**Switchable magnetic gripper for robots**

**Who and why**
- Integrators build robot cells that load steel blanks and machined parts into presses and lathes.
- They want a tool that picks from one side, works on plain 24 V signals and never drops a part when the cell stops.

**Handling**
- Payload 22 kg hanging under a level face, 8 kg with the face upright.
- Pull-off force 1,360 N on thick, clean steel.
- Round contact face, 45 mm across, to suit existing pick spots.
- Releases parts from 0.5 kg upwards without help.
- Grips or releases within 0.5 s, 12 switchings a minute.
- At least three force levels, for thin sheet.
- Reports whether a part is on the face, from 1 mm sheet upwards.

**Safety**
- Keeps its hold through an emergency stop or loss of supply.
- Goes on reporting its state when a stop cuts only the load supply.

**Fit**
- Adapter plate: four M6 threads on a 51 mm square, with 9 x 4 mm centring sleeves at two diagonal threads.
- Body within 75 mm square and 145 mm tall. Connectors may stand out 20 mm.
- Mass up to 1.7 kg.
- Supply 24 V DC, 5 A peak, with separate load and logic feeds.
- Existing cables: M12 T-coded, 4 poles, for power (IEC 61076-2-111); M12 A-coded, 8 poles, for signals (IEC 61076-2-101).

**Environment and service**
- Oil mist and dripping coolant: IP52. Hall up to 40 °C.
- The integrator can change failed control electronics with hand tools.

**Business**
- 400 a year.
- A premium tool: reliability comes before price, but the price must stay defensible.
- The maker is a precision machine shop with an electronics bench. There is no budget for part-specific forming tools, and assembly is by hand.

# The design

**What the brief asks of the magnet**

The payload weighs 22 × 9.81 = 216 N, so 1,360 N of pull-off is a factor of 6.3. With the face upright, friction carries the part. At an assumed coefficient of 0.2 the face passes 1,360 × 0.2 = 272 N, against 78 N for 8 kg. Oiled steel may reach only 0.1, which passes 136 N: 1.7 times the weight, too little on an arm that moves or stops hard. I take 270 N sideways at the face as the second load case, since beyond it the part slips.

**1. Hold with permanent magnets, switch with a pulse**

- An electromagnet drops the part when the supply fails. Held on, a coil of the size chosen below would also take 24 V × 3.9 A = 94 W.
- A permanent magnet drawn back by a motor keeps its hold, but needs a drive that can overcome the pull, and a sliding guide.
- I choose two magnet sets in one steel circuit. A coil pulse reverses the AlNiCo set. Opposed to the fixed neodymium set, it closes the flux inside the steel; aiding it, it sends the flux through the work. Nothing moves.

**2. Two equal magnet sets**

The outer pole is 45 mm outside and 37 mm inside; the centre pole is 26.45 mm. After edge chamfers they touch over 410 and 525 mm². The rated force needs a mean of √(2µ₀ × 1,360 N / 935 mm²) = 1.9 T, close to what mild steel carries. That is about 0.89 mWb through each pole.

- The AlNiCo ring, 27.9 mm with a 5.5 mm hole, has 588 mm². At about 1.16 T it gives 0.7 mWb.
- Eight neodymium segments of 37°, 7.5 mm tall, have 615 mm² at mid-thickness. At about 1.15 T they give 0.7 mWb too, so the off state balances.
- AlNiCo alone would give at most 0.7² / 0.89² × 1,360 = 840 N.

**3. A coil that reverses AlNiCo on 24 V**

The winding has 560 turns of 0.5 mm wire in 14 layers of 40. Its length is 560 × π × 38.6 mm = 68 m, which gives 6 ohms and, after the drop in bridge and leads, 3.9 A. That makes 2,180 ampere-turns over a magnet 15 mm long. The steel and gaps take a share; I estimate 83 kA/m left in the AlNiCo, against a coercivity near 50. That is for a cold coil: just below the fuse's 130 °C, copper has 1.43 times its resistance at 20 °C, which leaves 2.7 A and about 1,530 ampere-turns.

A 300 ms pulse takes 24 × 3.9 × 0.3 = 28 J. Twelve a minute average 5.6 W, which leaves through pot and housing. A hardware timer ends any pulse within a second, and a 130 °C fuse on the winding stands behind it.

**4. One load path for both poles**

- The pot is outer pole, flux return and shell in one S235 turning. Its wall round the coil is 4.5 mm at the thinnest, or 770 mm², so 0.7 mWb makes 0.9 T.
- It screws onto the back plate by M56 x 1. Axial screws lose: between the 50 mm coil room and the 63 mm collar there is 6.5 mm of wall, and an M4 hole would leave 1.25 mm each side. A much thicker collar would meet the keys for the M6 screws, 36 mm from the axis.
- The centre pole hangs on a stainless M5 screw through the AlNiCo ring. Its 700 N share makes 700 / 14.2 mm² = 49 MPa. A magnetic screw would bridge the ring's two ends.
- Four M4 screws on a 30 mm circle join back plate and housing. Sideways load adds 270 N × 55.5 mm = 15 Nm there. Even without support from the spigot's edge, the worst screw carries 340 + 15,000 / (2 × 15) = 840 N, or 96 MPa.
- At the flange the lever is 128 mm, and the worst M6 carries 340 + 34,600 / (2 × 36) = 820 N, or 41 MPa.

**5. Poles flush to each other**

Pole, AlNiCo ring, plate stub and pot seat each add their tolerance, 0.2 mm together. A step of 0.1 mm would cost an estimated 200 N or more. So both poles carry 0.3 mm of stock and are ground in one pass after potting. The ground face is bare steel and needs oil.

**6. Sensing where the work is**

A pickup coil of 100 turns sits round the centre pole's tip, where the flux passes on its way out of the face. I estimate 0.16 mWb with no part and 0.37 with 1 mm sheet. A sensor behind the main coil would see mostly flux that circulates inside.

**7. Electronics above the magnet**

- Two boards of 43 mm square are stacked 25 mm apart. One board of the same area would be about 55 mm square, and its corners would cover the M6 holes on their 51 mm square, whatever the body's size.
- The lower board carries the coil bridge and lamps; the upper one fuses, controller, inputs and outputs.
- The housing is 6061-T6. In steel, housing and cover would weigh 1.1 kg in place of 0.37 and put the tool near 2.2 kg.
- The body's corners are relieved so that M6 screws go in from below. A centred 10 mm head clears the relief by about 0.2 mm.

**8. Leads that don't flex in use**

A rigid ten-pole header rises from the potted magnet unit, and the lower board plugs onto it. Coil current takes three poles each way, 1.3 A each against 2 A rated. A notch in both boards lets them pass the M12 connectors on the way in. The supply leads rise through the upper board's notch, the signal leads start above it, and they end in two different plugs on top. Load and logic have separate pins, so the outputs report after a stop.

**Made at 400 a year**

- Pot, centre pole and back plate: S235, turned from bar. Pole flats and plate holes are milled.
- Bobbin and magnet carrier: PA6-GF30, turned from rod and milled, since no mould is allowed.
- Housing: milled in five set-ups and anodised.
- Cover: 3 mm 5052-H32, laser-cut, countersunk and anodised.
- Gasket and films: cut from sheet.
- Boards: FR4, etched and soldered.
- Bought: magnets, wire, M12 connectors, board connectors, light pipes, seals and fasteners.

**Assembly**

1. Wind both coils. Fit thermistor and fuse to the main coil, and glue on the terminal board with its header.
2. Bond carrier and segments to the centre pole, add the winding and solder all leads.
3. Add AlNiCo ring and back plate with its dowel, hold the pole by its flats and tighten the M5 screw.
4. Screw this core into the pot. Cast the face resin, turn the unit over and pot it through the back plate.
5. Switch off, grind both poles and oil them.
6. Fit connectors, light pipes and O-ring to the housing, lower it over the dowel and drive four M4 screws from inside.
7. Plug in the lower board, add standoffs and upper board, connect both plugs and close the cover. Add earth screw and films.

For service, take the tool off its adapter and open the cover; both boards then come out upwards.

**Check against the brief**

- 1,360 N and 22 kg: to be tested. I estimate 1,500 to 1,600 N on thick steel.
- 8 kg upright: to be tested; 3.5 times by friction at 0.2, but 1.7 times on oil. There an upward acceleration of 136 / 8 − 9.8 = 7 m/s² makes the part slip, so the manual must hold the arm, emergency stops included, to a lower limit found by slip tests on oily steel.
- Release from 0.5 kg: to be tested; it depends on how well the magnet sets match.
- Contact face: met, 45 mm over its 0.5 mm edge chamfer.
- Switching: the 0.3 s pulse fits into 0.5 s, but full reversal isn't shown for a hot coil. Twelve a minute at 40 °C: coil temperature to be tested. Before release I must find the hottest coil that still reverses the AlNiCo fully; if twelve a minute heat it further, the winding must change.
- Force levels: two input bits select four; forces to be tested.
- Part detection from 1 mm: to be tested.
- Hold without supply: met by the principle, once a switching pulse has ended. Reporting after a stop: met by the separate logic feed.
- Adapter pattern and M12 interfaces: met. Room at the M6 heads: open, with 0.2 mm beside a plain head of 10 mm, 0.1 mm beside a knurled one of 10.2 mm. A screw can sit 0.2 mm off centre in its 6.4 mm hole, so a head can touch. The corner reliefs must be cut deeper before release; the model doesn't show that yet.
- Size: met, 64 mm square, 128 mm tall, connectors 16 mm out.
- Mass: met, 0.97 + 0.37 + 0.12, about 1.5 kg.
- Supply: met, 3.9 A for the coil and 0.15 A for logic.
- IP52: to be tested. The cover has no screws along two sides, so its gasket is the place to watch.
- Electronics exchange: met for both boards.
- Price: not costed; parts and hours at 400 a year must be added up before release.

Trade-offs I accept:
- The magnet unit is potted. If its thermal fuse opens, the whole unit is exchanged.
- Force falls steeply on thin stock, to an estimated 370 N on 2 mm sheet. That is 1.7 times the weight of 22 kg, and upright on oil it passes 37 N, which drops 8 kg. From grip to release the controller therefore compares the pickup's flux with a minimum stored for each force level, and signals a fault below it. Each minimum is to be found by pull and slip tests on oily sheet, for the heaviest part and the steepest face carried at that level. Sheets beneath add flux, so the robot must lift a blank just clear of its stack and look for that fault again before it carries the blank off.
- The oiled pole face can rust if neglected in coolant. Rust adds a gap and costs hold, so the manual must say how often to clean and oil the face; that interval is still to be found by trials in coolant.

The minima for the flux check and the acceleration limit for the manual are still to be found by these tests. Both guard against a falling part, so I release no gripper until its controller runs the check with those minima and its manual states the limit.

design.py (build123d, millimetres) builds the pieces and their assembly, and ends with product, the parts list, where each made piece names the folder of its shop programs. Its other words: bodies: what moves as one, the first standing still; joins: how the copies of a body hold; joints: a tree, each at 0 in the pose drawn; cables: drawn only; order: each copy with the way it comes from, and how far; show: about six seconds of the product at work; stands: false if it is held, hung or bolted down; mounted: what a wall, door or bench holds; part_of: the larger machine; in_place: wound, tied or threaded where it sits; carries: the load of its use; yearly: how many are made in a year; spec: the ratings, loads, sizes and flows of such a product; tools: tool points with their payload. Part 1 of 2:

FILE: design.py
"""Electro-permanent magnetic gripper: 45 mm round pole, 24 V, 22 kg payload, electronics on board.

A pulse through the coil reverses the AlNiCo magnet. Against the neodymium segments it keeps the flux
inside the pot; with them it drives the flux out through the poles and the work. Nothing moves.
"""
import math

from build123d import *


EDGE, LEAD_IN = 0.5, 0.3  # chamfers: outer edges; mouths and small edges
PITCH = {3: 0.5, 4: 0.7, 5: 0.8}  # ISO 261 coarse
CLEARANCE = {3: 3.4, 4: 4.5, 5: 5.5}  # ISO 273 medium
CAP_HEAD = {3: (5.5, 2.5), 4: (7, 3), 5: (8.5, 4)}  # ISO 4762: head, key
SQUEEZE, FIT = 0.2, 0.05  # of every seal; play of a piloting diameter

# Magnet pot, from the pole face up
LIP_D, LIP_H, LIP_ROOT_R, MOUTH_D = 45, 4, 1.5, 37
NOSE_D, SHOULDER_ANGLE, SHOULDER_R = 59, 30, 4
COLLAR_D, COLLAR_Z = 63, 32
GROOVE_Z, GROOVE_PITCH, GROOVES, GROOVE_R, GROOVE_DEPTH = 38, 6, 3, 2, 0.75
HOUSING_Z, SEAM = 60, 0.2
POT_H = HOUSING_Z - SEAM
FACE_STOCK = 0.3  # on both poles until the potted unit is ground; the core's four lengths scatter 0.2 together
ROOM_D, ROOM_Z, SEAT_Z = 50, 14, 45.5  # room for the coil, and the back plate's seat
REGISTER_D, REGISTER_H, REGISTER_EDGE = 54.5, 2, 0.2  # centres the back plate
THREAD_D, THREAD_PITCH, RELIEF_D, RELIEF_W = 56, 1, 56.4, 2.5  # M56 x 1
PILOT_D = 58  # centres the housing

# Back plate, from its seat up
PLATE_T, DOG_H, STUB_H = 10, 4, 6.5  # the plain dog leads the thread in and ends in the register
POLE_SCREW, POLE_SCREW_L, POLE_CBORE_D, POLE_CBORE_H = 5, 30, 10, 8
POT_SCREW, POT_SCREW_L, POT_SCREW_PCD, POT_THREAD_L = 4, 10, 30, 6.2
DOWEL_D, DOWEL_L, DOWEL_Y, DOWEL_DEPTH, DOWEL_HOLE_D = 3, 10, 19, 5, 3.1  # stands in a blind hole and clocks the housing
DOWEL_DRILL_D, DOWEL_DRILL_DEPTH = 2.8, 6
FILLER_D, FILLER_PITCH = 5, 38  # two holes for a face spanner; later the resin goes in by one and the air out by the other
HEADER_SLOT_W, HEADER_SLOT_L = 6, 11.8  # holds the coil header by the corners of its spacer

# Magnets and centre pole. Each magnet set gives 0.7 mWb, so they cancel when off.
ALNICO_D, ALNICO_H = 27.9, 15
POLE_D, POLE_H = 26.5, SEAT_Z - STUB_H - ALNICO_H
POLE_COLLAR_D, POLE_COLLAR_H, POLE_FLATS, POLE_THREAD_L = 31, 2, 29, 8.5
SEGMENTS, SEGMENT_ANGLE, SEGMENT_Z, SEGMENT_H, GLUE_LINE = 8, 37, 6, 7.5, 0.15
CARRIER_Z, BAND_D, BAND_H = 2, MOUTH_D - 2 * FIT, 1.5  # the carrier's band centres the pole and shuts the mouth
RIB_D, RIB_W, RIB_H = 34, 1.6, SEGMENT_H + 0.1

# Pickup coil, 100 turns of 0.1 wire round the pole's tip, where only the flux into the work passes.
# Switched on, it sees 0.16 mWb with no part, 0.27 with 0.5 sheet, 0.37 with 1, 0.57 with 2 and 1.1 with thick steel.
PICKUP_BORE, PICKUP_H = 31, 1.3

# Coil: 560 turns of 0.5 wire, 0.544 over its enamel, in 14 layers of 40. They build 7.6 of the 8 that coil and tape may take.
# 6 ohms; 2200 ampere-turns at 3.9 A.
COIL_BORE, COIL_D, COIL_H = 31, 47, 22.5
BOBBIN_BORE, BOBBIN_D, LOWER_FLANGE, UPPER_FLANGE, BOBBIN_END_PLAY = 28, 48, 1.5, 3, 0.3
SLOT_W, SLOT_ROOT, NTC_TURN, PICKUP_TURN, COIL_TURN = 6, 15.7, 0, 45, 90  # slots in the upper flange, turned from +y
BAY_W, BAY_R, TAIL_BAY_DEPTH = 12, 3, 1.5  # through it for the thermal fuse; blind for the header's tails
NTC_ANGLE, NTC_T, NTC_H = 10, 0.8, 7
FUSE_SIZE, FUSE_AT, FUSE_LEG_D, FUSE_LEG_PITCH, FUSE_LEG_Y = (6.6, 7, 2.7), (19.7, -1), 0.6, 4.2, 6.5
FUSE_LEG_TURN = 50  # the legs run this far round the flange, so that the heat of soldering doesn't open the fuse
CHANNEL_W, CHANNEL_FROM, CHANNEL_TO = 10, 15, 60  # takes those legs, as deep as the blind bay; degrees from +x

# Sensor board: a ring on the bobbin, to which every lead of the magnet unit is soldered from above
SENSOR_BORE, SENSOR_T, TAIL_L = COIL_BORE + 0.2, 1, 1
COIL_PAD_R, HEAVY_HOLE_D, FUSE_HOLE_D = (17.5, 22), 1, 0.85
FINE_PAD_R, FINE_PAD_PITCH, FINE_HOLE_D = 22.8, 1.27, 0.65
RESIN_SETBACK, MENISCUS, RESIN_FREEBOARD = 1, 0.4, 3  # behind the pole face; under the back plate's top

# Housing, from the body's underside up
SIDE, BODY_H, FLANGE_H, CORNER_R = 64, 48, 20, 7.5
HOUSING_H = BODY_H + FLANGE_H
FLAT_W, LEAD_ANGLE, FLANK_ANGLE, BLEND_R, ROOT_R = 28.5, 30, 80, 5, 10  # corner reliefs for the screw heads
MOUNT_PITCH, MOUNT_D, MOUNT_MOUTH_D = 51, 6.4, 7  # four M6 screws from below
SLEEVE_D, SLEEVE_DEPTH = 9, 2.1  # H7 seats for two 9 x 4 centring sleeves, which come with the adapter screws
SPIGOT_D, SPIGOT_H = PILOT_D - 0.06, HOUSING_Z - SEAT_Z - PLATE_T
RING_D, RING_CORD, NECK_H = 55, 1.5, 2  # O-ring between the spigot's neck and the pot's pilot
NECK_D = PILOT_D - 2 * RING_CORD * (1 - SQUEEZE)
CAVITY, CAVITY_R, FLOOR_Z, LEDGE_Z, LEDGE_SPAN = 44, 10, 5, 8, 38.4
WALL = (SIDE - CAVITY) / 2
POT_CBORE_D, POT_CBORE_Z = 8, 0.5
WINDOW_L, WINDOW_W = 13, 6.5  # lets the coil header through the floor
RECESS, RECESS_DIAGONAL, RECESS_R, RECESS_DEPTH = 61, 60, 6, 3.2  # the cover seats on its floor
COVER_T, COVER_PLAY = 3, 0.25
GASKET_T, GASKET_W, REBATE_W = 1.5, 1.9, 2  # in a rebate round the cavity, inside the screws
REBATE_DEPTH = GASKET_T * (1 - SQUEEZE)
COVER_SCREW, COVER_SCREW_L, COVER_SCREW_PITCH, COVER_THREAD_L = 3, 8, (20, 52.5), 6.5
SUNK_HEAD_D, SUNK_KEY = 6.72, 2  # ISO 10642 M3
LABEL_W, LABEL_H, LABEL_Z = 44, 12.5, 58
PANEL_W, PANEL_H, PANEL_R, PANEL_Z = 26, 15, 4.5, 13.5
FILM_T, FILM_SINK, FILM_PLAY = 0.3, 0.5, 0.2
LAMP_PITCH, LAMP_Z, LAMP_D = 8, 10, 2.3
PIPE_D, PIPE_HEAD_D, PIPE_HEAD_H, PIPE_PLAY = 2.5, 3.5, 0.8, 0.1
EARTH_SCREW, EARTH_SCREW_L, EARTH_Y, EARTH_Z, EARTH_THREAD_L = 4, 6, 9, 6, 7  # functional earth
PAN_HEAD_D, PAN_HEAD_H = 8, 3.1  # ISO 7045 M4
WASHER_D, WASHER_BORE, WASHER_T, WASHER_TEETH = 8, 4.3, 0.5, 8  # DIN 6797 A

# M12 x 1 panel connectors, mounted from inside: T-coded to IEC 61076-2-111 for power, A-coded to IEC 61076-2-101 for signals
M12_D, INSERT_D = 12, 10.4
POWER_Z, POWER_NOSE, POWER_REACH = 22, 15, 16
SIGNAL_Z, SIGNAL_NOSE, SIGNAL_REACH = 48, 11.5, 12.5
PORT_D, PORT_PITCH, PORT_OUT = 16, 1.5, 3.5  # M16 x 1.5 through the wall
PORT_FLAT, PORT_PLAY = 7, 0.1  # a flat on that thread and in its hole sets the coding key upright
SHELL_FLANGE_D, SHELL_FLANGE_H, NUT_HEX, NUT_H = 21, 3, 19, 2.8
PORT_RING_D, PORT_CORD, PORT_GROOVE_W = 17, 1, 1.4
SHELL_BACK = WALL + SHELL_FLANGE_H
MATING_D, MATING_DEPTH, KEY_W, PIN_L, PIN_TAIL = 8.3, 9, 1.4, 6.5, 1
POWER_PIN_D, POWER_PIN_PCD, SIGNAL_PIN_D, SIGNAL_PIN_PCD = 1.5, 5, 0.8, 5.5

# Boards
BOARD_PLAY, BOARD_T, BOARD_HOLE_D, BOARD_PITCH = 0.5, 1.6, 3.2, 32
NOTCH_X, NOTCH_W, NOTCH_R = 10, 23, 1.5  # both boards pass the connectors and their leads here
BOARD_SCREW, BOARD_SCREW_L = 3, 6
STANDOFF_H, STANDOFF_HEX, STANDOFF_STUD, STANDOFF_BORE_L = 25, 5.5, 6, 7
STRIP = dict(pitch=2, post=0.5, hole=0.8, spacer=2, high=4.5, entry=3.2, gap=0.5)  # pin header and socket strip, 2 A a pole
STACK_PORT = dict(STRIP, pins=(2, 10), at=(-13, 0), turn=0)
COIL_PORT = dict(STRIP, pins=(2, 5), at=(0, -18), turn=90)
SOCKET_WALL, SOCKET_FLOOR, SOCKET_KEY, LEG_L = 0.7, 1.5, 1.4, 3
LATCH_W, LATCH_T, LATCH_BARB, LATCH_DROP = 3, 0.8, 0.6, 3
MICRO_FIT = dict(pitch=3, rim=(3.65, 4.4), high=9.9, mated=17.6, post=0.64, hole=1.02, cell=2.2, grip=-0.1, latch=True)  # Molex 43045, 5 A a pole
JST_PH = dict(pitch=2, rim=(3.9, 4.5), high=6, mated=8, post=0.5, hole=0.75, cell=1.4, grip=0.04, latch=False)  # friction lock, 2 A a pole
SUPPLY_PORT = dict(MICRO_FIT, pins=(2, 2), at=(1, 16), turn=180)
SIGNAL_PORT = dict(JST_PH, pins=(8, 1), at=(0, -17), turn=0)
POWER_LEAD_D, SIGNAL_LEAD_D, COIL_LEAD_D, FINE_LEAD_D, LEAD_ENTRY = 1.4, 0.9, 0.55, 0.25, 1.5
LEAD_BEND, LEAD_GAP = 3.2, 0.2  # least radius, in diameters; room between leads
SUPPLY_ASIDE_Z, SUPPLY_LOOP_Z, SIGNAL_LOOP_Z = 110, 121, 123  # the loops let both plugs hang over the rim while the boards go in

# Levels above the pole face
SHOULDER_Z = LIP_H + (NOSE_D - LIP_D) / 2 * math.tan(math.radians(SHOULDER_ANGLE))
PLATE_TOP = SEAT_Z + PLATE_T
PICKUP_Z = CARRIER_Z + BAND_H
POLE_COLLAR_Z = SEGMENT_Z + RIB_H
BOBBIN_Z = POLE_COLLAR_Z + POLE_COLLAR_H
COIL_TOP = BOBBIN_Z + LOWER_FLANGE + COIL_H
SENSOR_Z = COIL_TOP + UPPER_FLANGE
SENSOR_TOP = SENSOR_Z + SENSOR_T
POWER_BOARD_Z = HOUSING_Z + LEDGE_Z
CONTROL_BOARD_Z = POWER_BOARD_Z + BOARD_T + STANDOFF_H
COVER_Z = HOUSING_Z + HOUSING_H - RECESS_DEPTH
GASKET_Z = COVER_Z - REBATE_DEPTH

# Patterns
MOUNT_HOLES = GridLocations(MOUNT_PITCH, MOUNT_PITCH, 2, 2).local_locations
SLEEVE_SEATS = MOUNT_HOLES[1:3]
POT_SCREWS = PolarLocations(POT_SCREW_PCD / 2, 4, 45, rotate=False).local_locations
BOARD_HOLES = GridLocations(BOARD_PITCH, BOARD_PITCH, 2, 2).local_locations
COVER_SCREWS = GridLocations(*COVER_SCREW_PITCH, 2, 2).local_locations
FILLERS = GridLocations(FILLER_PITCH, 0, 2, 1).local_locations
LAMPS = GridLocations(LAMP_PITCH, 0, 3, 1).local_locations
RIBS = PolarLocations(0, SEGMENTS).local_locations
SEGMENT_PLACES = PolarLocations(0, SEGMENTS, 180 / SEGMENTS).local_locations
SLOTS = [Rot(0, 0, turn) for turn in (NTC_TURN, PICKUP_TURN, COIL_TURN)]
FUSE_LEGS = [Pos(*FUSE_AT) * Pos(side * FUSE_LEG_PITCH / 2, FUSE_LEG_Y) for side in (-1, 1)]
FUSE_ENDS = [Rot(0, 0, FUSE_LEG_TURN) * leg for leg in FUSE_LEGS]
FINE_PADS = [Pos(side * FINE_PAD_PITCH / 2, FINE_PAD_R) for side in (-1, 1)]
NTC_PADS, PICKUP_PADS = ([slot * pad for pad in FINE_PADS] for slot in SLOTS[:2])
COIL_PADS = [SLOTS[2] * Pos(0, r) for r in COIL_PAD_R]
POWER_PINS = PolarLocations(POWER_PIN_PCD / 2, 4, 45, rotate=False).local_locations
SIGNAL_PINS = [*PolarLocations(SIGNAL_PIN_PCD / 2, 7, -90, rotate=False).local_locations, Pos(0, 0)]

# The housing's sides, each with its y upward
LABEL_SIDE = Plane((0, -SIDE / 2, 0), x_dir=(1, 0, 0), z_dir=(0, -1, 0))
LAMP_SIDE = Plane((-SIDE / 2, 0, 0), x_dir=(0, -1, 0), z_dir=(-1, 0, 0))
PORT_SIDE = Plane((SIDE / 2, 0, 0), x_dir=(0, 1, 0), z_dir=(1, 0, 0))

UPWARD = (Align.CENTER, Align.CENTER, Align.MIN)
DOWNWARD = (Align.CENTER, Align.CENTER, Align.MAX)


# ---------------------------------------------------------------- outlines and features

def rims(builder, *circles):
    """The round edges about the z axis that are given as (diameter, z)."""
    return [e for e in builder.edges().filter_by(GeomType.CIRCLE) for d, z in circles
            if abs(e.radius - d / 2) < 1e-4 and (e.arc_center - Vector(0, 0, z)).length < 1e-4]


def tapped_hole(d, depth):
    """A blind thread with its mouth chamfered, drilled three pitches deeper."""
    CounterSinkHole(d / 2, d / 2 + LEAD_IN, depth, 90)
    Cylinder((d - PITCH[d]) / 2, depth + 3 * PITCH[d], align=DOWNWARD, mode=Mode.SUBTRACT)


def octagon(across, diagonal, radius):
    with BuildSketch() as outline:
        Rectangle(across, across)
        Rectangle(diagonal, diagonal, rotation=45, mode=Mode.INTERSECT)
        fillet(outline.vertices(), radius)
    return outline.sketch


def sector(inner_d, outer_d, angle):
    """Part of a ring, centred on +y."""
    with BuildSketch() as outline:
        with BuildLine():
            inner = CenterArc((0, 0), inner_d / 2, 90 - angle / 2, angle)
            outer = CenterArc((0, 0), outer_d / 2, 90 - angle / 2, angle)
            Line(inner @ 0, outer @ 0)
            Line(inner @ 1, outer @ 1)
        make_face()
    return outline.sketch


def arc_strip(radius, start, turn, width):
    """Runs round the z axis, with round ends; the start counts from +x."""
    with BuildSketch() as outline:
        with BuildLine(mode=Mode.PRIVATE):
            way = CenterArc((0, 0), radius, start, turn)
        SlotArc(way, width)
    return outline.sketch


def body_outline():
    """The square with its corners relieved: a lead-out, a blend, the root, a blend, a lead-out."""
    lead, flank = math.radians(45 - LEAD_ANGLE), math.radians(FLANK_ANGLE - 45)
    half_chord = (SIDE - FLAT_W) / 2 / math.sqrt(2)
    lead_length = (half_chord - BLEND_R * (math.sin(lead) + math.sin(flank)) - ROOT_R * math.sin(flank)) / math.cos(lead)
    with BuildSketch() as relief:
        with BuildLine():
            edge = PolarLine((SIDE / 2, FLAT_W / 2), lead_length, 90 + LEAD_ANGLE)
            edge = JernArc(edge @ 1, edge % 1, BLEND_R, FLANK_ANGLE - LEAD_ANGLE)
            edge = JernArc(edge @ 1, edge % 1, ROOT_R, 90 - 2 * FLANK_ANGLE)
            edge = JernArc(edge @ 1, edge % 1, BLEND_R, FLANK_ANGLE - LEAD_ANGLE)
            Polyline(edge @ 1, (FLAT_W / 2, SIDE / 2), (SIDE, SIDE), (SIDE / 2, FLAT_W / 2))
        make_face()
    with BuildSketch() as outline:
        Rectangle(SIDE, SIDE)
        with PolarLocations(0, 4):
            add(relief.sketch, mode=Mode.SUBTRACT)
    return outline.sketch


def cover_outline():
    return octagon(RECESS - 2 * COVER_PLAY, RECESS_DIAGONAL - 2 * COVER_PLAY, RECESS_R - COVER_PLAY)


def round_the_cavity(width):
    with BuildSketch() as outline:
        RectangleRounded(CAVITY + 2 * width, CAVITY + 2 * width, CAVITY_R + width)
    return outline.sketch


def bobbin_slots():
    """Let the leads of thermistor, pickup coil and coil through the upper flange."""
    with BuildSketch() as outline:
        with Locations([slot * Pos(0, SLOT_ROOT + BOBBIN_D / 2) for slot in SLOTS]):
            SlotOverall(BOBBIN_D, SLOT_W, rotation=90)
        Circle(ROOM_D / 2, mode=Mode.INTERSECT)
    return outline.sketch


def bobbin_bay(turn):
    with BuildSketch() as outline:
        with PolarLocations(SLOT_ROOT + BAY_W / 2, 1, turn):
            RectangleRounded(BAY_W, BAY_W, BAY_R)
        Circle(ROOM_D / 2, mode=Mode.INTERSECT)
    return outline.sketch


def fuse_channel():
    return arc_strip(SLOT_ROOT + CHANNEL_W / 2, CHANNEL_FROM, CHANNEL_TO - CHANNEL_FROM, CHANNEL_W)


def header_way(length, width):
    with BuildSketch() as outline:
        with Locations(COIL_PORT["at"]):
            SlotOverall(length, width)
    return outline.sketch


def port_outline(play=0):
    """The connector's thread, with its flat underneath."""
    with BuildSketch() as outline:
        Circle(PORT_D / 2 + play)
        with Locations((0, -PORT_FLAT - play)):
            Rectangle(PORT_D, PORT_D, align=(Align.CENTER, Align.MAX), mode=Mode.SUBTRACT)
    return outline.sketch


def board_outline():
    side = CAVITY - 2 * BOARD_PLAY
    with BuildSketch() as outline:
        RectangleRounded(side, side, CAVITY_R - BOARD_PLAY)
        with Locations((NOTCH_X + side / 2, 0)):
            RectangleRounded(side, NOTCH_W, NOTCH_R, mode=Mode.SUBTRACT)
    return outline.sketch


def sensor_outline():
    with BuildSketch() as outline:
        Circle(BOBBIN_D / 2)
        Circle(SENSOR_BORE / 2, mode=Mode.SUBTRACT)
    return outline.sketch


def posts(port):
    return GridLocations(port["pitch"], port["pitch"], *port["pins"]).local_locations


def port_size(port):
    return [(count - 1) * port["pitch"] + rim for count, rim in zip(port["pins"], port["rim"])]


def port_place(port, z=0):
    return Pos(*port["at"], z) * Rot(0, 0, port["turn"])


# ---------------------------------------------------------------- the magnet unit

def make_magnet_pot():
    """Outer pole, return path and cooling collar in one piece."""
    with BuildPart() as pot:
        with BuildSketch(Plane.XZ):
            Polygon((MOUTH_D / 2, 0), (LIP_D / 2, 0), (LIP_D / 2, LIP_H), (NOSE_D / 2, SHOULDER_Z),
                    (NOSE_D / 2, COLLAR_Z - (COLLAR_D - NOSE_D) / 2), (COLLAR_D / 2, COLLAR_Z), (COLLAR_D / 2, POT_H),
                    (MOUTH_D / 2, POT_H), align=None)
            with Locations(*[(COLLAR_D / 2 - GROOVE_DEPTH + GROOVE_R, GROOVE_Z + k * GROOVE_PITCH) for k in range(GROOVES)]):
                Circle(GROOVE_R, mode=Mode.SUBTRACT)
        revolve(axis=Axis.Z)
        fillet(rims(pot, (NOSE_D, SHOULDER_Z)), SHOULDER_R)
        fillet(rims(pot, (LIP_D, LIP_H)), LIP_ROOT_R)
        relief_z = SEAT_Z + REGISTER_H
        for d, low, high in ((ROOM_D, ROOM_Z, SEAT_Z), (REGISTER_D, SEAT_Z, relief_z), (RELIEF_D, relief_z, relief_z + RELIEF_W),
                             (THREAD_D, relief_z, PLATE_TOP), (PILOT_D, PLATE_TOP, POT_H)):
            with Locations((0, 0, low)):
                Cylinder(d / 2, high - low, align=UPWARD, mode=Mode.SUBTRACT)
        chamfer(rims(pot, (LIP_D, 0), (PILOT_D, POT_H), (MOUTH_D, ROOM_Z)), EDGE)
        chamfer(rims(pot, (MOUTH_D, 0), (COLLAR_D, POT_H), (THREAD_D, PLATE_TOP), (ROOM_D, SEAT_Z)), LEAD_IN)
        chamfer(rims(pot, (REGISTER_D, relief_z)), REGISTER_EDGE)
    return pot.part


def make_centre_pole():
    """Its collar stops the carrier and the bobbin, and has two flats to hold while the pole screw is tightened."""
    with BuildPart() as pole:
        Cylinder((POLE_D - FIT) / 2, POLE_COLLAR_Z, align=UPWARD)
        with BuildSketch(Plane.XY.offset(POLE_COLLAR_Z)):
            Circle(POLE_COLLAR_D / 2)
            Rectangle(POLE_FLATS, 2 * POLE_COLLAR_D, mode=Mode.INTERSECT)
        extrude(amount=POLE_COLLAR_H)
        with Locations((0, 0, BOBBIN_Z)):
            Cylinder((BOBBIN_BORE - FIT) / 2, POLE_H - BOBBIN_Z, align=UPWARD)
        chamfer(rims(pole, (POLE_D - FIT, 0), (BOBBIN_BORE - FIT, POLE_H)), LEAD_IN)
        with Locations((0, 0, POLE_H)):
            tapped_hole(POLE_SCREW, POLE_THREAD_L)
    return pole.part


def make_back_plate():
    """Closes the magnetic circuit and carries the pull of both poles to the housing."""
    dog, rim = (REGISTER_D - FIT) / 2, THREAD_D / 2
    with BuildPart() as plate:
        with BuildSketch(Plane.XZ):
            Polygon((0, 0), (dog, 0), (dog, DOG_H), (rim, DOG_H + rim - dog), (rim, PLATE_T), (0, PLATE_T), align=None)
        revolve(axis=Axis.Z)
        Cylinder((BOBBIN_BORE - FIT) / 2, STUB_H, align=DOWNWARD)
        chamfer(rims(plate, (REGISTER_D - FIT, 0), (THREAD_D, PLATE_T)), EDGE)
        chamfer(rims(plate, (BOBBIN_BORE - FIT, -STUB_H)), LEAD_IN)
        extrude(header_way(HEADER_SLOT_L, HEADER_SLOT_W), PLATE_T, dir=(0, 0, 1), mode=Mode.SUBTRACT)
        with Locations((0, 0, PLATE_T)):
            CounterBoreHole(CLEARANCE[POLE_SCREW] / 2, POLE_CBORE_D / 2, POLE_CBORE_H)
            with Locations(POT_SCREWS):
                tapped_hole(POT_SCREW, POT_THREAD_L)
            with Locations(FILLERS):
                CounterSinkHole(FILLER_D / 2, FILLER_D / 2 + LEAD_IN, counter_sink_angle=90)
            with Locations((0, DOWEL_Y)):
                CounterSinkHole(DOWEL_D / 2, DOWEL_D / 2 + LEAD_IN, DOWEL_DEPTH, 90)
                Cylinder(DOWEL_DRILL_D / 2, DOWEL_DRILL_DEPTH, align=DOWNWARD, mode=Mode.SUBTRACT)
    return plate.part


def make_alnico_magnet():
    with BuildPart() as magnet:
        Cylinder(ALNICO_D / 2, ALNICO_H, align=UPWARD)
        chamfer(magnet.edges().filter_by(GeomType.CIRCLE), LEAD_IN)
        Hole(CLEARANCE[POLE_SCREW] / 2)
    return magnet.part


def make_neodymium_segment():
    with BuildPart() as segment:
        extrude(sector(POLE_D + 2 * GLUE_LINE, MOUTH_D - 2 * GLUE_LINE, SEGMENT_ANGLE), SEGMENT_H, dir=(0, 0, 1))
        chamfer(segment.edges().filter_by(GeomType.CIRCLE), EDGE)
    return segment.part


def make_magnet_carrier():
    """Its ribs space the segments, its groove takes the pickup coil, and its band leads the core into the mouth."""
    floor = SEGMENT_Z - CARRIER_Z
    with BuildPart() as carrier:
        Cylinder(BAND_D / 2, BAND_H, align=UPWARD)
        Cylinder(PICKUP_BORE / 2, floor, align=UPWARD)
        with Locations((0, 0, floor)):
            Cylinder(RIB_D / 2, floor - BAND_H - PICKUP_H, align=DOWNWARD)
        chamfer(rims(carrier, (BAND_D, 0)), LEAD_IN)
        with BuildSketch(Plane.XY.offset(floor)):
            with Locations(RIBS):
                Rectangle(RIB_D, RIB_W, align=(Align.MIN, Align.CENTER))
            Circle(RIB_D / 2, mode=Mode.INTERSECT)
        extrude(amount=RIB_H)
        with Locations((0, 0, floor + RIB_H)):
            CounterSinkHole(POLE_D / 2, POLE_D / 2 + EDGE, counter_sink_angle=90)
    return carrier.part


def make_pickup_coil():
    with BuildPart() as pickup:
        Cylinder(RIB_D / 2, PICKUP_H, align=UPWARD)
        Hole(PICKUP_BORE / 2)
    return pickup.part


def make_bobbin():
    """Its bore centres the AlNiCo magnet and the centre pole on the back plate's stub; its neck centres the sensor board."""
    shoulder, top = SENSOR_Z - BOBBIN_Z, SEAT_Z - BOBBIN_END_PLAY - BOBBIN_Z
    with BuildPart() as bobbin:
        Cylinder(COIL_BORE / 2, top, align=UPWARD)
        Cylinder(BOBBIN_D / 2, LOWER_FLANGE, align=UPWARD)
        with Locations((0, 0, shoulder)):
            Cylinder(BOBBIN_D / 2, UPPER_FLANGE, align=DOWNWARD)
        Hole(BOBBIN_BORE / 2)
        chamfer(rims(bobbin, (BOBBIN_BORE, 0), (BOBBIN_BORE, top)), EDGE)
        chamfer(rims(bobbin, (COIL_BORE, top)), LEAD_IN)
        with BuildSketch(Plane.XY.offset(shoulder)):
            add([bobbin_slots(), bobbin_bay(0)])
        extrude(amount=-UPPER_FLANGE, mode=Mode.SUBTRACT)
        with BuildSketch(Plane.XY.offset(shoulder)):
            add([bobbin_bay(-90), fuse_channel()])
        extrude(amount=-TAIL_BAY_DEPTH, mode=Mode.SUBTRACT)
    return bobbin.part


def make_coil():
    with BuildPart() as coil:
        Cylinder(COIL_D / 2, COIL_H, align=DOWNWARD)
        Hole(COIL_BORE / 2)
    return coil.part


def make_thermistor():
    with BuildPart() as thermistor:
        extrude(sector(COIL_D, COIL_D + 2 * NTC_T, NTC_ANGLE), NTC_H, dir=(0, 0, -1))
    return thermistor.part


def make_thermal_fuse():
    """Lies on the winding, in series with it; its legs follow the bobbin's channel and are bent up through the sensor board."""
    floor = UPPER_FLANGE - TAIL_BAY_DEPTH
    with BuildPart() as fuse:
        with Locations(FUSE_AT):
            Box(*FUSE_SIZE, align=UPWARD)
        with BuildSketch(Plane.XY.offset(floor)):
            with Locations(FUSE_LEGS):
                Rectangle(FUSE_LEG_D, FUSE_LEG_Y, align=(Align.CENTER, Align.MAX))
            for x, y, _ in (leg.position for leg in FUSE_LEGS):
                add(arc_strip(math.hypot(x, y), math.degrees(math.atan2(y, x)), FUSE_LEG_TURN, FUSE_LEG_D))
        extrude(amount=FUSE_LEG_D)
        with Locations([Pos(0, 0, floor) * end for end in FUSE_ENDS]):
            Cylinder(FUSE_LEG_D / 2, SENSOR_TOP + EDGE - COIL_TOP - floor, align=UPWARD)
    return fuse.part


def make_face_resin():
    """Cast on the carrier's band, with the poles upward; it climbs both walls, and once set it is the floor for the potting."""
    inner, outer = (POLE_D - FIT) / 2, MOUTH_D / 2
    with BuildPart() as resin:
        with BuildSketch(Plane.XZ):
            Polygon((inner, LEAD_IN), (inner + MENISCUS, RESIN_SETBACK), (outer - MENISCUS, RESIN_SETBACK), (outer, LEAD_IN),
                    (outer, CARRIER_Z), (inner, CARRIER_Z), align=None)
        revolve(axis=Axis.Z)
    return resin.part


def make_potting():
    """Poured under vacuum through the back plate, with the poles downward, until it stands in the plate's three openings."""
    coil_z = COIL_TOP - COIL_H
    with BuildPart() as resin:
        with BuildSketch(Plane.XZ):
            Polygon((RIB_D / 2, PICKUP_Z), (MOUTH_D / 2, PICKUP_Z), (MOUTH_D / 2, ROOM_Z - EDGE), (MOUTH_D / 2 + EDGE, ROOM_Z),
                    (ROOM_D / 2, ROOM_Z), (ROOM_D / 2, SEAT_Z), (COIL_BORE / 2, SEAT_Z), (COIL_BORE / 2, SENSOR_TOP),
                    (BOBBIN_D / 2, SENSOR_TOP), (BOBBIN_D / 2, COIL_TOP), (COIL_D / 2, COIL_TOP), (COIL_D / 2, coil_z),
                    (BOBBIN_D / 2, coil_z), (BOBBIN_D / 2, BOBBIN_Z), (POLE_COLLAR_D / 2, BOBBIN_Z),
                    (POLE_COLLAR_D / 2, POLE_COLLAR_Z), (RIB_D / 2, POLE_COLLAR_Z), align=None)
        revolve(axis=Axis.Z)
        with BuildSketch(Plane.XY.offset(SENSOR_Z)):
            add([bobbin_slots(), bobbin_bay(0)])
        extrude(amount=-UPPER_FLANGE)
        with BuildSketch(Plane.XY.offset(SENSOR_Z)):
            add([bobbin_bay(-90), fuse_channel()])
            Circle(ROOM_D / 2, mode=Mode.INTERSECT)
        extrude(amount=-TAIL_BAY_DEPTH)
        with BuildSketch(Plane.XY.offset(SEAT_Z)):
            add(header_way(HEADER_SLOT_L, HEADER_SLOT_W))
            with Locations(FILLERS):
                Circle(FILLER_D / 2)
        extrude(amount=PLATE_T - RESIN_FREEBOARD)
        with BuildSketch(Plane.XY.offset(SEGMENT_Z)):
            with Locations(SEGMENT_PLACES):
                add(sector(POLE_D, MOUTH_D, SEGMENT_ANGLE))
        extrude(amount=SEGMENT_H, mode=Mode.SUBTRACT)
        for place, piece in ((NTC_SEAT, make_thermistor()), (FUSE_SEAT, make_thermal_fuse()), (HEADER_SEAT, make_coil_header())):
            with Locations(place):
                add(piece, mode=Mode.SUBTRACT)
    return resin.part


def make_dowel():
    with BuildPart() as dowel:
        Cylinder(DOWEL_D / 2, DOWEL_L, align=UPWARD)
        chamfer(dowel.edges().filter_by(GeomType.CIRCLE), LEAD_IN)
    return dowel.part


def o_ring(bore, cord):
    with BuildPart() as ring:
        Torus((bore + cord) / 2, cord / 2)
    return ring.part


def make_pot_seal():
    """Stretched onto the neck. It closes the seam, ahead of the thread, the screws and the coil header."""
    return o_ring((NECK_D + PILOT_D) / 2 - RING_CORD, RING_CORD)


# ---------------------------------------------------------------- housing, cover and films

def make_housing():
    recess_z = HOUSING_H - RECESS_DEPTH
    with BuildPart() as housing:
        # body, flange and spigot
        extrude(body_outline(), BODY_H, dir=(0, 0, 1))
        chamfer(housing.edges().group_by(Axis.Z)[0], LEAD_IN)
        with BuildSketch(Plane.XY.offset(BODY_H)):
            RectangleRounded(SIDE, SIDE, CORNER_R)
        extrude(amount=FLANGE_H)
        chamfer(housing.edges().group_by(Axis.Z)[-1], EDGE)
        Cylinder(SPIGOT_D / 2, SPIGOT_H - NECK_H, align=DOWNWARD)
        Cylinder(NECK_D / 2, SPIGOT_H, align=DOWNWARD)
        chamfer(rims(housing, (NECK_D, -SPIGOT_H), (SPIGOT_D, NECK_H - SPIGOT_H)), LEAD_IN)

        # the cover's recess and the cavity; the power board lies on the four ledges that the sump leaves
        with BuildSketch(Plane.XY.offset(recess_z)):
            add(octagon(RECESS, RECESS_DIAGONAL, RECESS_R))
        extrude(amount=RECESS_DEPTH, mode=Mode.SUBTRACT)
        with BuildSketch(Plane.XY.offset(recess_z)):
            add(round_the_cavity(REBATE_W))
        extrude(amount=-REBATE_DEPTH, mode=Mode.SUBTRACT)
        with BuildSketch(Plane.XY.offset(LEDGE_Z)):
            RectangleRounded(CAVITY, CAVITY, CAVITY_R)
        extrude(amount=HOUSING_H, mode=Mode.SUBTRACT)
        with BuildSketch(Plane.XY.offset(FLOOR_Z)):
            add(octagon(CAVITY, LEDGE_SPAN, CAVITY_R))
        extrude(amount=LEDGE_Z - FLOOR_Z, mode=Mode.SUBTRACT)
        with Locations((0, 0, recess_z)):
            with Locations(COVER_SCREWS):
                tapped_hole(COVER_SCREW, COVER_THREAD_L)

        # robot side
        with Locations(Pos(0, 0, BODY_H) * Rot(180, 0, 0)):
            with Locations(MOUNT_HOLES):
                CounterSinkHole(MOUNT_D / 2, MOUNT_MOUTH_D / 2, FLANGE_H, 118)
        with Locations((0, 0, HOUSING_H)):
            with Locations(SLEEVE_SEATS):
                CounterSinkHole(SLEEVE_D / 2, SLEEVE_D / 2 + LEAD_IN, SLEEVE_DEPTH, 90)

        # floor: screws, dowel, window for the coil header, threads for the standoffs
        with Locations((0, 0, FLOOR_Z)):
            with Locations(POT_SCREWS):
                CounterBoreHole(CLEARANCE[POT_SCREW] / 2, POT_CBORE_D / 2, FLOOR_Z - POT_CBORE_Z, FLOOR_Z + SPIGOT_H)
        with Locations(Pos(0, 0, -SPIGOT_H) * Rot(180, 0, 0)):
            with Locations((0, -DOWEL_Y)):
                CounterSinkHole(DOWEL_HOLE_D / 2, DOWEL_HOLE_D / 2 + LEAD_IN, SPIGOT_H + FLOOR_Z, 90)
            with Locations(BOARD_HOLES):  # opened out through the spigot, so that the tap has only the floor to cut
                Cylinder(CLEARANCE[POT_SCREW] / 2, SPIGOT_H, align=DOWNWARD, mode=Mode.SUBTRACT)
                with Locations((0, 0, -SPIGOT_H)):
                    CounterSinkHole(BOARD_SCREW / 2, CLEARANCE[POT_SCREW] / 2, LEDGE_Z, 140)
        with BuildSketch(Plane.XY.offset(-SPIGOT_H)):
            add(header_way(WINDOW_L, WINDOW_W))
        extrude(amount=SPIGOT_H + FLOOR_Z, mode=Mode.SUBTRACT)

        # sides: label, lamp panel and light pipes, connectors and earth
        with BuildSketch(LABEL_SIDE):
            with Locations((0, LABEL_Z)):
                SlotOverall(LABEL_W + 2 * FILM_PLAY, LABEL_H + 2 * FILM_PLAY)
        with BuildSketch(LAMP_SIDE):
            with Locations((0, PANEL_Z)):
                RectangleRounded(PANEL_W + 2 * FILM_PLAY, PANEL_H + 2 * FILM_PLAY, PANEL_R + FILM_PLAY)
        extrude(amount=-FILM_SINK, mode=Mode.SUBTRACT)
        with Locations(LAMP_SIDE.location * Pos(0, LAMP_Z)):
            with Locations(LAMPS):
                CounterBoreHole((PIPE_D + PIPE_PLAY) / 2, (PIPE_HEAD_D + PIPE_PLAY) / 2, FILM_SINK + PIPE_HEAD_H, WALL)
        with BuildSketch(PORT_SIDE):
            with Locations((0, POWER_Z), (0, SIGNAL_Z)):
                add(port_outline(PORT_PLAY))
        extrude(amount=-WALL, mode=Mode.SUBTRACT)
        with Locations(PORT_SIDE):
            with Locations((EARTH_Y, EARTH_Z)):
                tapped_hole(EARTH_SCREW, EARTH_THREAD_L)
    return housing.part


def make_cover():
    with BuildPart() as cover:
        extrude(cover_outline(), COVER_T, dir=(0, 0, 1))
        with Locations((0, 0, COVER_T)):
            with Locations(COVER_SCREWS):
                CounterSinkHole(CLEARANCE[COVER_SCREW] / 2, SUNK_HEAD_D / 2, counter_sink_angle=90)
    return cover.part


def make_cover_gasket():
    with BuildPart() as gasket:
        with BuildSketch():
            add(round_the_cavity(GASKET_W))
            RectangleRounded(CAVITY, CAVITY, CAVITY_R, mode=Mode.SUBTRACT)
        extrude(amount=GASKET_T)
    return gasket.part


def make_name_label():
    with BuildPart() as label:
        with BuildSketch():
            SlotOverall(LABEL_W, LABEL_H)
        extrude(amount=FILM_T)
    return label.part


def make_lamp_panel():
    """Bonded to the recess and to the heads of the light pipes, which it seals."""
    with BuildPart() as panel:
        with BuildSketch():
            RectangleRounded(PANEL_W, PANEL_H, PANEL_R)
            with Locations((0, LAMP_Z - PANEL_Z)):
                with Locations(LAMPS):
                    Circle(LAMP_D / 2, mode=Mode.SUBTRACT)
        extrude(amount=FILM_T)
    return panel.part


def make_light_pipe():
    with BuildPart() as pipe:
        Cylinder(PIPE_D / 2, WALL - FILM_SINK, align=DOWNWARD)
        chamfer(pipe.edges().sort_by(Axis.Z)[0], LEAD_IN)
        Cylinder(PIPE_HEAD_D / 2, PIPE_HEAD_H, align=DOWNWARD)
    return pipe.part


# ---------------------------------------------------------------- M12 connectors, from the outside of the wall

def connector_shell(nose):
    with BuildPart() as shell:
        with BuildSketch(Plane.XY.offset(-WALL)):
            add(port_outline())
        extrude(amount=WALL + PORT_OUT)
        chamfer(shell.edges().group_by(Axis.Z)[-1], EDGE)
        Cylinder(M12_D / 2, nose, align=UPWARD)
        chamfer(rims(shell, (M12_D, nose)), EDGE)
        with Locations((0, 0, -WALL)):
            Cylinder(SHELL_FLANGE_D / 2, SHELL_FLANGE_H, align=DOWNWARD)
        with BuildSketch(Plane.XY.offset(-WALL)):
            Circle(PORT_RING_D / 2 + PORT_GROOVE_W)
            Circle(PORT_RING_D / 2, mode=Mode.SUBTRACT)
        extrude(amount=-PORT_CORD * (1 - SQUEEZE), mode=Mode.SUBTRACT)
        Hole(INSERT_D / 2)
    return shell.part


def connector_insert(reach, pins, pin_d):
    with BuildPart() as insert:
        with Locations((0, 0, reach)):
            Cylinder(INSERT_D / 2, reach + SHELL_BACK, align=DOWNWARD)
        chamfer(rims(insert, (INSERT_D, reach)), LEAD_IN)
        with BuildSketch(Plane.XY.offset(reach)):
            Circle(MATING_D / 2)
            with Locations((0, MATING_D / 2)):
                Circle(KEY_W / 2, mode=Mode.SUBTRACT)
        extrude(amount=-MATING_DEPTH, mode=Mode.SUBTRACT)
        with Locations(pins):
            Hole(pin_d / 2)
    return insert.part


def connector_contact(reach, pin_d):
    with BuildPart() as contact:
        with Locations((0, 0, -SHELL_BACK - PIN_TAIL)):
            Cylinder(pin_d / 2, PIN_TAIL + SHELL_BACK + reach - MATING_DEPTH + PIN_L, align=UPWARD)
        chamfer(contact.edges().sort_by(Axis.Z)[-1], pin_d / 4)
    return contact.part


def make_power_connector():
    return connector_shell(POWER_NOSE)


def make_power_insert():
    return connector_insert(POWER_REACH, POWER_PINS, POWER_PIN_D)


def make_power_contact():
    return connector_contact(POWER_REACH, POWER_PIN_D)


def make_signal_connector():
    return connector_shell(SIGNAL_NOSE)


def make_signal_insert():
    return connector_insert(SIGNAL_REACH, SIGNAL_PINS, SIGNAL_PIN_D)


def make_signal_contact():
    return connector_contact(SIGNAL_REACH, SIGNAL_PIN_D)


def make_connector_seal():
    return o_ring(PORT_RING_D, PORT_CORD)


def make_connector_nut():
    with BuildPart() as nut:
        with BuildSketch():
            RegularPolygon(NUT_HEX / 2, 6, major_radius=False, rotation=30)
        extrude(amount=NUT_H)
        Hole(PORT_D / 2)
    return nut.part


# ---------------------------------------------------------------- boards, sockets and plugs

def stacked_board(*ports):
    with BuildPart() as board:
        extrude(board_outline(), BOARD_T, dir=(0, 0, 1))
        with Locations(BOARD_HOLES):
            Hole(BOARD_HOLE_D / 2)
        for port in (STACK_PORT, *ports):
            with Locations([port_place(port) * post for post in posts(port)]):
                Hole(port["hole"] / 2)
    return board.part


def make_power_board():
    """Surge and polarity protection, MOSFET H-bridge with its pulse timer, shunt, regulator and the three lamps."""
    return stacked_board(COIL_PORT)


def make_control_board():
    """Fused inlets for load and logic, regulator, microcontroller, four 24 V inputs and three short-circuit proof outputs."""
    return stacked_board(SUPPLY_PORT, SIGNAL_PORT)


def make_sensor_board():
    """Joins coil, thermal fuse, thermistor and pickup coil to the coil header."""
    with BuildPart() as board:
        extrude(sensor_outline(), SENSOR_T, dir=(0, 0, 1))
        with Locations([port_place(COIL_PORT) * post for post in posts(COIL_PORT)]):
            Hole(COIL_PORT["hole"] / 2)
        with Locations(*COIL_PADS):
            Hole(HEAVY_HOLE_D / 2)
        with Locations(FUSE_ENDS):
            Hole(FUSE_HOLE_D / 2)
        with Locations(*NTC_PADS, *PICKUP_PADS):
            Hole(FINE_HOLE_D / 2)
    return board.part


def board_socket(port):
    """A shrouded header; the slot in its -y wall keys the plug."""
    wide, deep = port_size(port)
    with BuildPart() as socket:
        Box(wide, deep, port["high"], align=UPWARD)
        with BuildSketch(Plane.XY.offset(SOCKET_FLOOR)):
            Rectangle(wide - 2 * SOCKET_WALL, deep - 2 * SOCKET_WALL)
            with Locations((0, -deep / 2)):
                Rectangle(SOCKET_KEY, 2 * SOCKET_WALL)
        extrude(amount=port["high"], mode=Mode.SUBTRACT)
        with Locations([Pos(0, 0, -LEG_L) * post for post in posts(port)]):
            Box(port["post"], port["post"], LEG_L + port["high"] - SOCKET_FLOOR, align=UPWARD)
        if port["latch"]:
            catch_z = port["high"] - LATCH_DROP
            with BuildSketch(Plane.YZ):
                Polygon((deep / 2, catch_z), (deep / 2 + LATCH_BARB, catch_z), (deep / 2, port["high"] - SOCKET_WALL), align=None)
            extrude(amount=LATCH_W / 2, both=True)
    return socket.part


def lead_plug(port):
    wide, deep = port_size(port)
    with BuildPart() as plug:
        with BuildSketch(Plane.XY.offset(SOCKET_FLOOR)):
            Rectangle(wide - 2 * SOCKET_WALL + port["grip"], deep - 2 * SOCKET_WALL + port["grip"])
            with Locations((0, SOCKET_WALL - deep / 2)):
                Rectangle(SOCKET_KEY, 2 * SOCKET_WALL)
        extrude(amount=port["high"] - SOCKET_FLOOR)
        chamfer(plug.edges().group_by(Axis.Z)[0], LEAD_IN)
        with Locations((0, 0, port["high"])):
            Box(wide, deep, port["mated"] - port["high"], align=UPWARD)
        with Locations(posts(port)):
            Box(port["post"], port["post"], port["mated"], align=UPWARD, mode=Mode.SUBTRACT)
            with Locations((0, 0, port["high"])):
                Box(port["cell"], port["cell"], port["mated"], align=UPWARD, mode=Mode.SUBTRACT)
        if port["latch"]:
            back, hook_z, top = deep / 2, port["high"] - LATCH_DROP, port["mated"]
            arm = back + LATCH_BARB
            with BuildSketch(Plane.YZ):
                Polygon((back, top), (back, top - LATCH_T), (arm, top - LATCH_T), (arm, hook_z), (back, hook_z),
                        (arm, hook_z - 2 * LATCH_T), (arm + LATCH_T, hook_z - 2 * LATCH_T), (arm + LATCH_T, top), align=None)
            extrude(amount=LATCH_W / 2, both=True)
    return plug.part


def make_supply_socket():
    return board_socket(SUPPLY_PORT)


def make_supply_plug():
    return lead_plug(SUPPLY_PORT)


def make_signal_socket():
    return board_socket(SIGNAL_PORT)


def make_signal_plug():
    return lead_plug(SIGNAL_PORT)


def pin_header(port, tail, upper_spacer, socket_board):
    """Stands on one board and reaches into the socket strip under another; the heights count from its foot."""
    wide, deep = (count * port["pitch"] for count in port["pins"])
    with BuildPart() as header:
        with Locations((0, 0, 0), (0, 0, upper_spacer - port["spacer"])):
            Box(wide, deep, port["spacer"], align=UPWARD)
        chamfer(header.edges().group_by(Axis.Z)[-1], LEAD_IN)
        with Locations([Pos(0, 0, -tail) * post for post in posts(port)]):
            Box(port["post"], port["post"], tail + socket_board - port["high"] + port["entry"], align=UPWARD)
    return header.part


def socket_strip(port):
    """Hangs under its board."""
    wide, deep = (count * port["pitch"] for count in port["pins"])
    with BuildPart() as socket:
        Box(wide, deep, port["high"], align=DOWNWARD)
        with Locations(posts(port)):
            Box(port["post"], port["post"], LEG_L, align=UPWARD)
            with Locations((0, 0, -port["high"])):
                Box(port["post"], port["post"], port["entry"] + port["gap"], align=UPWARD, mode=Mode.SUBTRACT)
                Cone(port["hole"], 0, port["hole"], align=UPWARD, mode=Mode.SUBTRACT)
    return socket.part


def make_stacking_header():
    return pin_header(STACK_PORT, LEG_L, STANDOFF_H - STACK_PORT["high"] - STACK_PORT["gap"], STANDOFF_H)


def make_stacking_socket():
    return socket_strip(STACK_PORT)


def make_coil_header():
    """Potted into the back plate, it is the magnet unit's only way out; the power board plugs onto it."""
    return pin_header(COIL_PORT, SENSOR_T + TAIL_L, PLATE_TOP - COIL_PORT["gap"] - SENSOR_TOP, POWER_BOARD_Z - SENSOR_TOP)


def make_coil_socket():
    return socket_strip(COIL_PORT)


# ---------------------------------------------------------------- fasteners

def make_standoff():
    with BuildPart() as standoff:
        with BuildSketch():
            RegularPolygon(STANDOFF_HEX / 2, 6, major_radius=False)
        extrude(amount=STANDOFF_H)
        Cylinder(BOARD_SCREW / 2, STANDOFF_STUD, align=DOWNWARD)
        chamfer(rims(standoff, (BOARD_SCREW, -STANDOFF_STUD)), LEAD_IN)
        with Locations((0, 0, STANDOFF_H)):
            tapped_hole(BOARD_SCREW, STANDOFF_BORE_L)
    return standoff.part


def cap_screw(d, length):
    head, key = CAP_HEAD[d]
    with BuildPart() as screw:
        Cylinder(head / 2, d, align=UPWARD)
        Cylinder(d / 2, length, align=DOWNWARD)
        chamfer(rims(screw, (head, d), (d, -length)), d / 10)
        with BuildSketch(Plane.XY.offset(d)):
            RegularPolygon(key / 2, 6, major_radius=False)
        extrude(amount=-d / 2, mode=Mode.SUBTRACT)
    return screw.part


def make_pole_screw():
    return cap_screw(POLE_SCREW, POLE_SCREW_L)


def make_pot_screw():
    return cap_screw(POT_SCREW, POT_SCREW_L)


def make_board_screw():
    return cap_screw(BOARD_SCREW, BOARD_SCREW_L)


def make_cover_screw():
    with BuildPart() as screw:
        Cone(COVER_SCREW / 2, SUNK_HEAD_D / 2, (SUNK_HEAD_D - COVER_SCREW) / 2, align=DOWNWARD)
        Cylinder(COVER_SCREW / 2, COVER_SCREW_L, align=DOWNWARD)
        chamfer(rims(screw, (COVER_SCREW, -COVER_SCREW_L)), LEAD_IN)
        with BuildSketch():
            RegularPolygon(SUNK_KEY / 2, 6, major_radius=False)
        extrude(amount=-COVER_SCREW / 2, mode=Mode.SUBTRACT)
    return screw.part


def make_earth_screw():
    with BuildPart() as screw:
        Cylinder(PAN_HEAD_D / 2, PAN_HEAD_H, align=UPWARD)
        fillet(rims(screw, (PAN_HEAD_D, PAN_HEAD_H)), PAN_HEAD_H / 2)
        Cylinder(EARTH_SCREW / 2, EARTH_SCREW_L, align=DOWNWARD)
        chamfer(rims(screw, (EARTH_SCREW, -EARTH_SCREW_L)), EDGE)
        with BuildSketch(Plane.XY.offset(PAN_HEAD_H)):
            with PolarLocations(0, 2, angular_range=180):
                Rectangle(EARTH_SCREW, EARTH_SCREW / 4)
        extrude(amount=-PAN_HEAD_H / 2, mode=Mode.SUBTRACT)
    return screw.part


def make_earth_washer():
    with BuildPart() as washer:
        with BuildSketch():
            Circle(WASHER_D / 2)
            Circle(WASHER_BORE / 2, mode=Mode.SUBTRACT)
            with PolarLocations(WASHER_D / 2, WASHER_TEETH):
                Rectangle(WASHER_D / 5, WASHER_D / 8, mode=Mode.SUBTRACT)
        extrude(amount=WASHER_T)
    return washer.part

# ---------------------------------------------------------------- places

HOUSING = Pos(0, 0, HOUSING_Z)
POWER_SEAT = HOUSING * PORT_SIDE.location * Pos(0, POWER_Z)
SIGNAL_SEAT = HOUSING * PORT_SIDE.location * Pos(0, SIGNAL_Z)
EARTH_SEAT = HOUSING * PORT_SIDE.location * Pos(EARTH_Y, EARTH_Z)
NTC_SEAT = Pos(0, 0, COIL_TOP) * SLOTS[0]
FUSE_SEAT = Pos(0, 0, COIL_TOP)
HEADER_SEAT = port_place(COIL_PORT, SENSOR_TOP)
SUPPLY_AT, SIGNAL_AT = (port_place(port, CONTROL_BOARD_Z + BOARD_T) for port in (SUPPLY_PORT, SIGNAL_PORT))

if __name__ == "__main__":
    segment, pot_screw, standoff, board_screw = make_neodymium_segment(), make_pot_screw(), make_standoff(), make_board_screw()
    cover_screw, pipe, seal, nut = make_cover_screw(), make_light_pipe(), make_connector_seal(), make_connector_nut()
    power_contact, signal_contact = make_power_contact(), make_signal_contact()
    assembly = Compound(children=[
        HOUSING * make_housing(),  # Housing-1
        Pos(0, 0, 0) * make_magnet_pot(),  # Magnet pot-1
        Pos(0, 0, 0) * make_centre_pole(),  # Centre pole-1
        Pos(0, 0, 0) * make_face_resin(),  # Face resin-1
        Pos(0, 0, 0) * make_potting(),  # Potting-1
        Pos(0, 0, CARRIER_Z) * make_magnet_carrier(),  # Magnet carrier-1
        Pos(0, 0, PICKUP_Z) * make_pickup_coil(),  # Pickup coil-1
        *[Pos(0, 0, SEGMENT_Z) * place * segment for place in SEGMENT_PLACES],  # Neodymium segment
        Pos(0, 0, POLE_H) * make_alnico_magnet(),  # AlNiCo magnet-1
        Pos(0, 0, BOBBIN_Z) * make_bobbin(),  # Bobbin-1
        Pos(0, 0, COIL_TOP) * make_coil(),  # Coil-1
        NTC_SEAT * make_thermistor(),  # Thermistor-1
        FUSE_SEAT * make_thermal_fuse(),  # Thermal fuse-1
        Pos(0, 0, SEAT_Z) * make_back_plate(),  # Back plate-1
        Pos(0, 0, SENSOR_Z) * make_sensor_board(),  # Sensor board-1
        HEADER_SEAT * make_coil_header(),  # Coil header-1
        Pos(0, 0, PLATE_TOP - POLE_CBORE_H) * make_pole_screw(),  # Pole screw-1
        Pos(0, DOWEL_Y, PLATE_TOP - DOWEL_DEPTH) * make_dowel(),  # Dowel-1
        Pos(0, 0, PLATE_TOP + NECK_H / 2) * make_pot_seal(),  # Pot seal-1
        *[Pos(0, 0, HOUSING_Z + POT_CBORE_Z) * place * pot_screw for place in POT_SCREWS],  # Pot screw
        Pos(0, 0, POWER_BOARD_Z) * make_power_board(),  # Power board-1
        port_place(COIL_PORT, POWER_BOARD_Z) * make_coil_socket(),  # Coil socket-1
        port_place(STACK_PORT, POWER_BOARD_Z + BOARD_T) * make_stacking_header(),  # Stacking header-1
        *[Pos(0, 0, POWER_BOARD_Z + BOARD_T) * place * standoff for place in BOARD_HOLES],  # Standoff
        Pos(0, 0, CONTROL_BOARD_Z) * make_control_board(),  # Control board-1
        port_place(STACK_PORT, CONTROL_BOARD_Z) * make_stacking_socket(),  # Stacking socket-1
        SUPPLY_AT * make_supply_socket(),  # Supply socket-1
        SUPPLY_AT * make_supply_plug(),  # Supply plug-1
        SIGNAL_AT * make_signal_socket(),  # Signal socket-1
        SIGNAL_AT * make_signal_plug(),  # Signal plug-1
        *[Pos(0, 0, CONTROL_BOARD_Z + BOARD_T) * place * board_screw for place in BOARD_HOLES],  # Board screw
        POWER_SEAT * make_power_connector(),  # Power connector-1
        POWER_SEAT * make_power_insert(),  # Power insert-1
        *[POWER_SEAT * place * power_contact for place in POWER_PINS],  # Power contact
        SIGNAL_SEAT * make_signal_connector(),  # Signal connector-1
        SIGNAL_SEAT * make_signal_insert(),  # Signal insert-1
        *[SIGNAL_SEAT * place * signal_contact for place in SIGNAL_PINS],  # Signal contact
        *[seat * Pos(0, 0, -WALL - PORT_CORD * (1 - SQUEEZE) / 2) * seal for seat in (POWER_SEAT, SIGNAL_SEAT)],  # Connector seal
        *[seat * nut for seat in (POWER_SEAT, SIGNAL_SEAT)],  # Connector nut
        EARTH_SEAT * make_earth_washer(),  # Earth washer-1
        EARTH_SEAT * Pos(0, 0, WASHER_T) * make_earth_screw(),  # Earth screw-1
        Pos(0, 0, GASKET_Z) * make_cover_gasket(),  # Cover gasket-1
        Pos(0, 0, COVER_Z) * make_cover(),  # Cover-1
        *[Pos(0, 0, COVER_Z + COVER_T) * place * cover_screw for place in COVER_SCREWS],  # Cover screw
        *[HOUSING * LAMP_SIDE.location * Pos(0, LAMP_Z, -FILM_SINK) * place * pipe for place in LAMPS],  # Light pipe
        HOUSING * LAMP_SIDE.location * Pos(0, PANEL_Z, -FILM_SINK) * make_lamp_panel(),  # Lamp panel-1
        HOUSING * LABEL_SIDE.location * Pos(0, LABEL_Z, -FILM_SINK) * make_name_label(),  # Name label-1
    ])


# ---------------------------------------------------------------- wiring

UP, DOWN, INWARD = Vector(0, 0, 1), Vector(0, 0, -1), Vector(-1, 0, 0)


def lead(d, colour, *stations):
    return {"d": d, "finish": f"{colour} plastic", "through": [["gripper", list(at), list(way)] for at, way in stations]}


def cells(port, place):
    """Where the leads end in a plug."""
    return [(place * post * Pos(0, 0, port["mated"] - LEAD_ENTRY)).position for post in posts(port)]


def bent(d, *corners):
    """The stations of a lead that runs from corner to corner, rounding each."""
    stations = [(corners[0], (corners[1] - corners[0]).normalized())]
    for before, corner, after in zip(corners, corners[1:], corners[2:]):
        come, go = (corner - before).normalized(), (after - corner).normalized()
        run = LEAD_BEND * d * math.tan(math.radians(come.get_angle(go)) / 2)
        stations += [(corner - come * run, come), (corner + go * run, go)]
    return [*stations, (corners[-1], (corners[-1] - corners[-2]).normalized())]


def at_level(point, z):
    return Vector(point.X, point.Y, z)


def tail(pin):
    return (pin * Pos(0, 0, -SHELL_BACK - PIN_TAIL)).position


def supply_lead(colour, pin, cell):
    """Up through the board's notch, aside of the signal leads, and over into the plug. Lower pins take the inner way."""
    start, bend = tail(pin), LEAD_BEND * POWER_LEAD_D
    lower = start.Z < HOUSING_Z + POWER_Z
    knee = start + INWARD * (bend + LEAD_GAP + lower * (POWER_LEAD_D + LEAD_GAP))
    aside, top = Vector(knee.X, cell.Y, 0), SUPPLY_LOOP_Z - lower * (POWER_LEAD_D + LEAD_GAP)
    corners = start, knee, at_level(knee, CONTROL_BOARD_Z), at_level(aside, SUPPLY_ASIDE_Z), at_level(aside, top), at_level(cell, top), cell
    return lead(POWER_LEAD_D, colour, *bent(POWER_LEAD_D, *corners))


def signal_lead(colour, k, pin, cell):
    """Each of the eight turns up at a depth of its own and crosses to the plug at a level of its own."""
    start, step = tail(pin), SIGNAL_LEAD_D + LEAD_GAP
    knee, top = start + INWARD * (LEAD_BEND * SIGNAL_LEAD_D + LEAD_GAP + k * step), SIGNAL_LOOP_Z - k * step
    return lead(SIGNAL_LEAD_D, colour, *bent(SIGNAL_LEAD_D, start, knee, at_level(knee, top), at_level(cell, top), cell))


def pickup_lead(pad):
    """Up between two segments, out under the bobbin, and taped up the coil to its slot."""
    band, under, flange = (RIB_D + FINE_LEAD_D) / 2 + LEAD_GAP, (ROOM_Z + BOBBIN_Z) / 2, (BOBBIN_D + ROOM_D) / 4
    way = ((band, PICKUP_Z + PICKUP_H / 2), (band, under), (flange, under), (flange, COIL_TOP), (FINE_PAD_R, SENSOR_Z - EDGE), (FINE_PAD_R, SENSOR_TOP))
    return lead(FINE_LEAD_D, "amber", *bent(FINE_LEAD_D, *((SLOTS[1] * Pos(pad.position.X, r, z)).position for r, z in way)))


def thermistor_lead(pad):
    start = (NTC_SEAT * Pos(pad.position.X, (COIL_D + NTC_T) / 2)).position
    end = (SLOTS[0] * pad).position
    return lead(FINE_LEAD_D, "white", (start, UP), (at_level(end, SENSOR_Z), UP), (at_level(end, SENSOR_TOP), UP))


def copies(name, count):
    return [f"{name}-{k + 1}" for k in range(count)]


def thread(male, d, pitch, start, end):
    return {"male": male, "d": d, "pitch": pitch, "from": [0, 0, start], "to": [0, 0, end]}


def connector_threads(nose):
    return [thread(True, M12_D, 1, PORT_OUT, nose), thread(True, PORT_D, PORT_PITCH, PORT_OUT, -WALL / 2)]


def put(names, way=None, travel=20):
    return {"put": [names] if isinstance(names, str) else names, **({"from": list(way), "travel": travel} if way else {})}
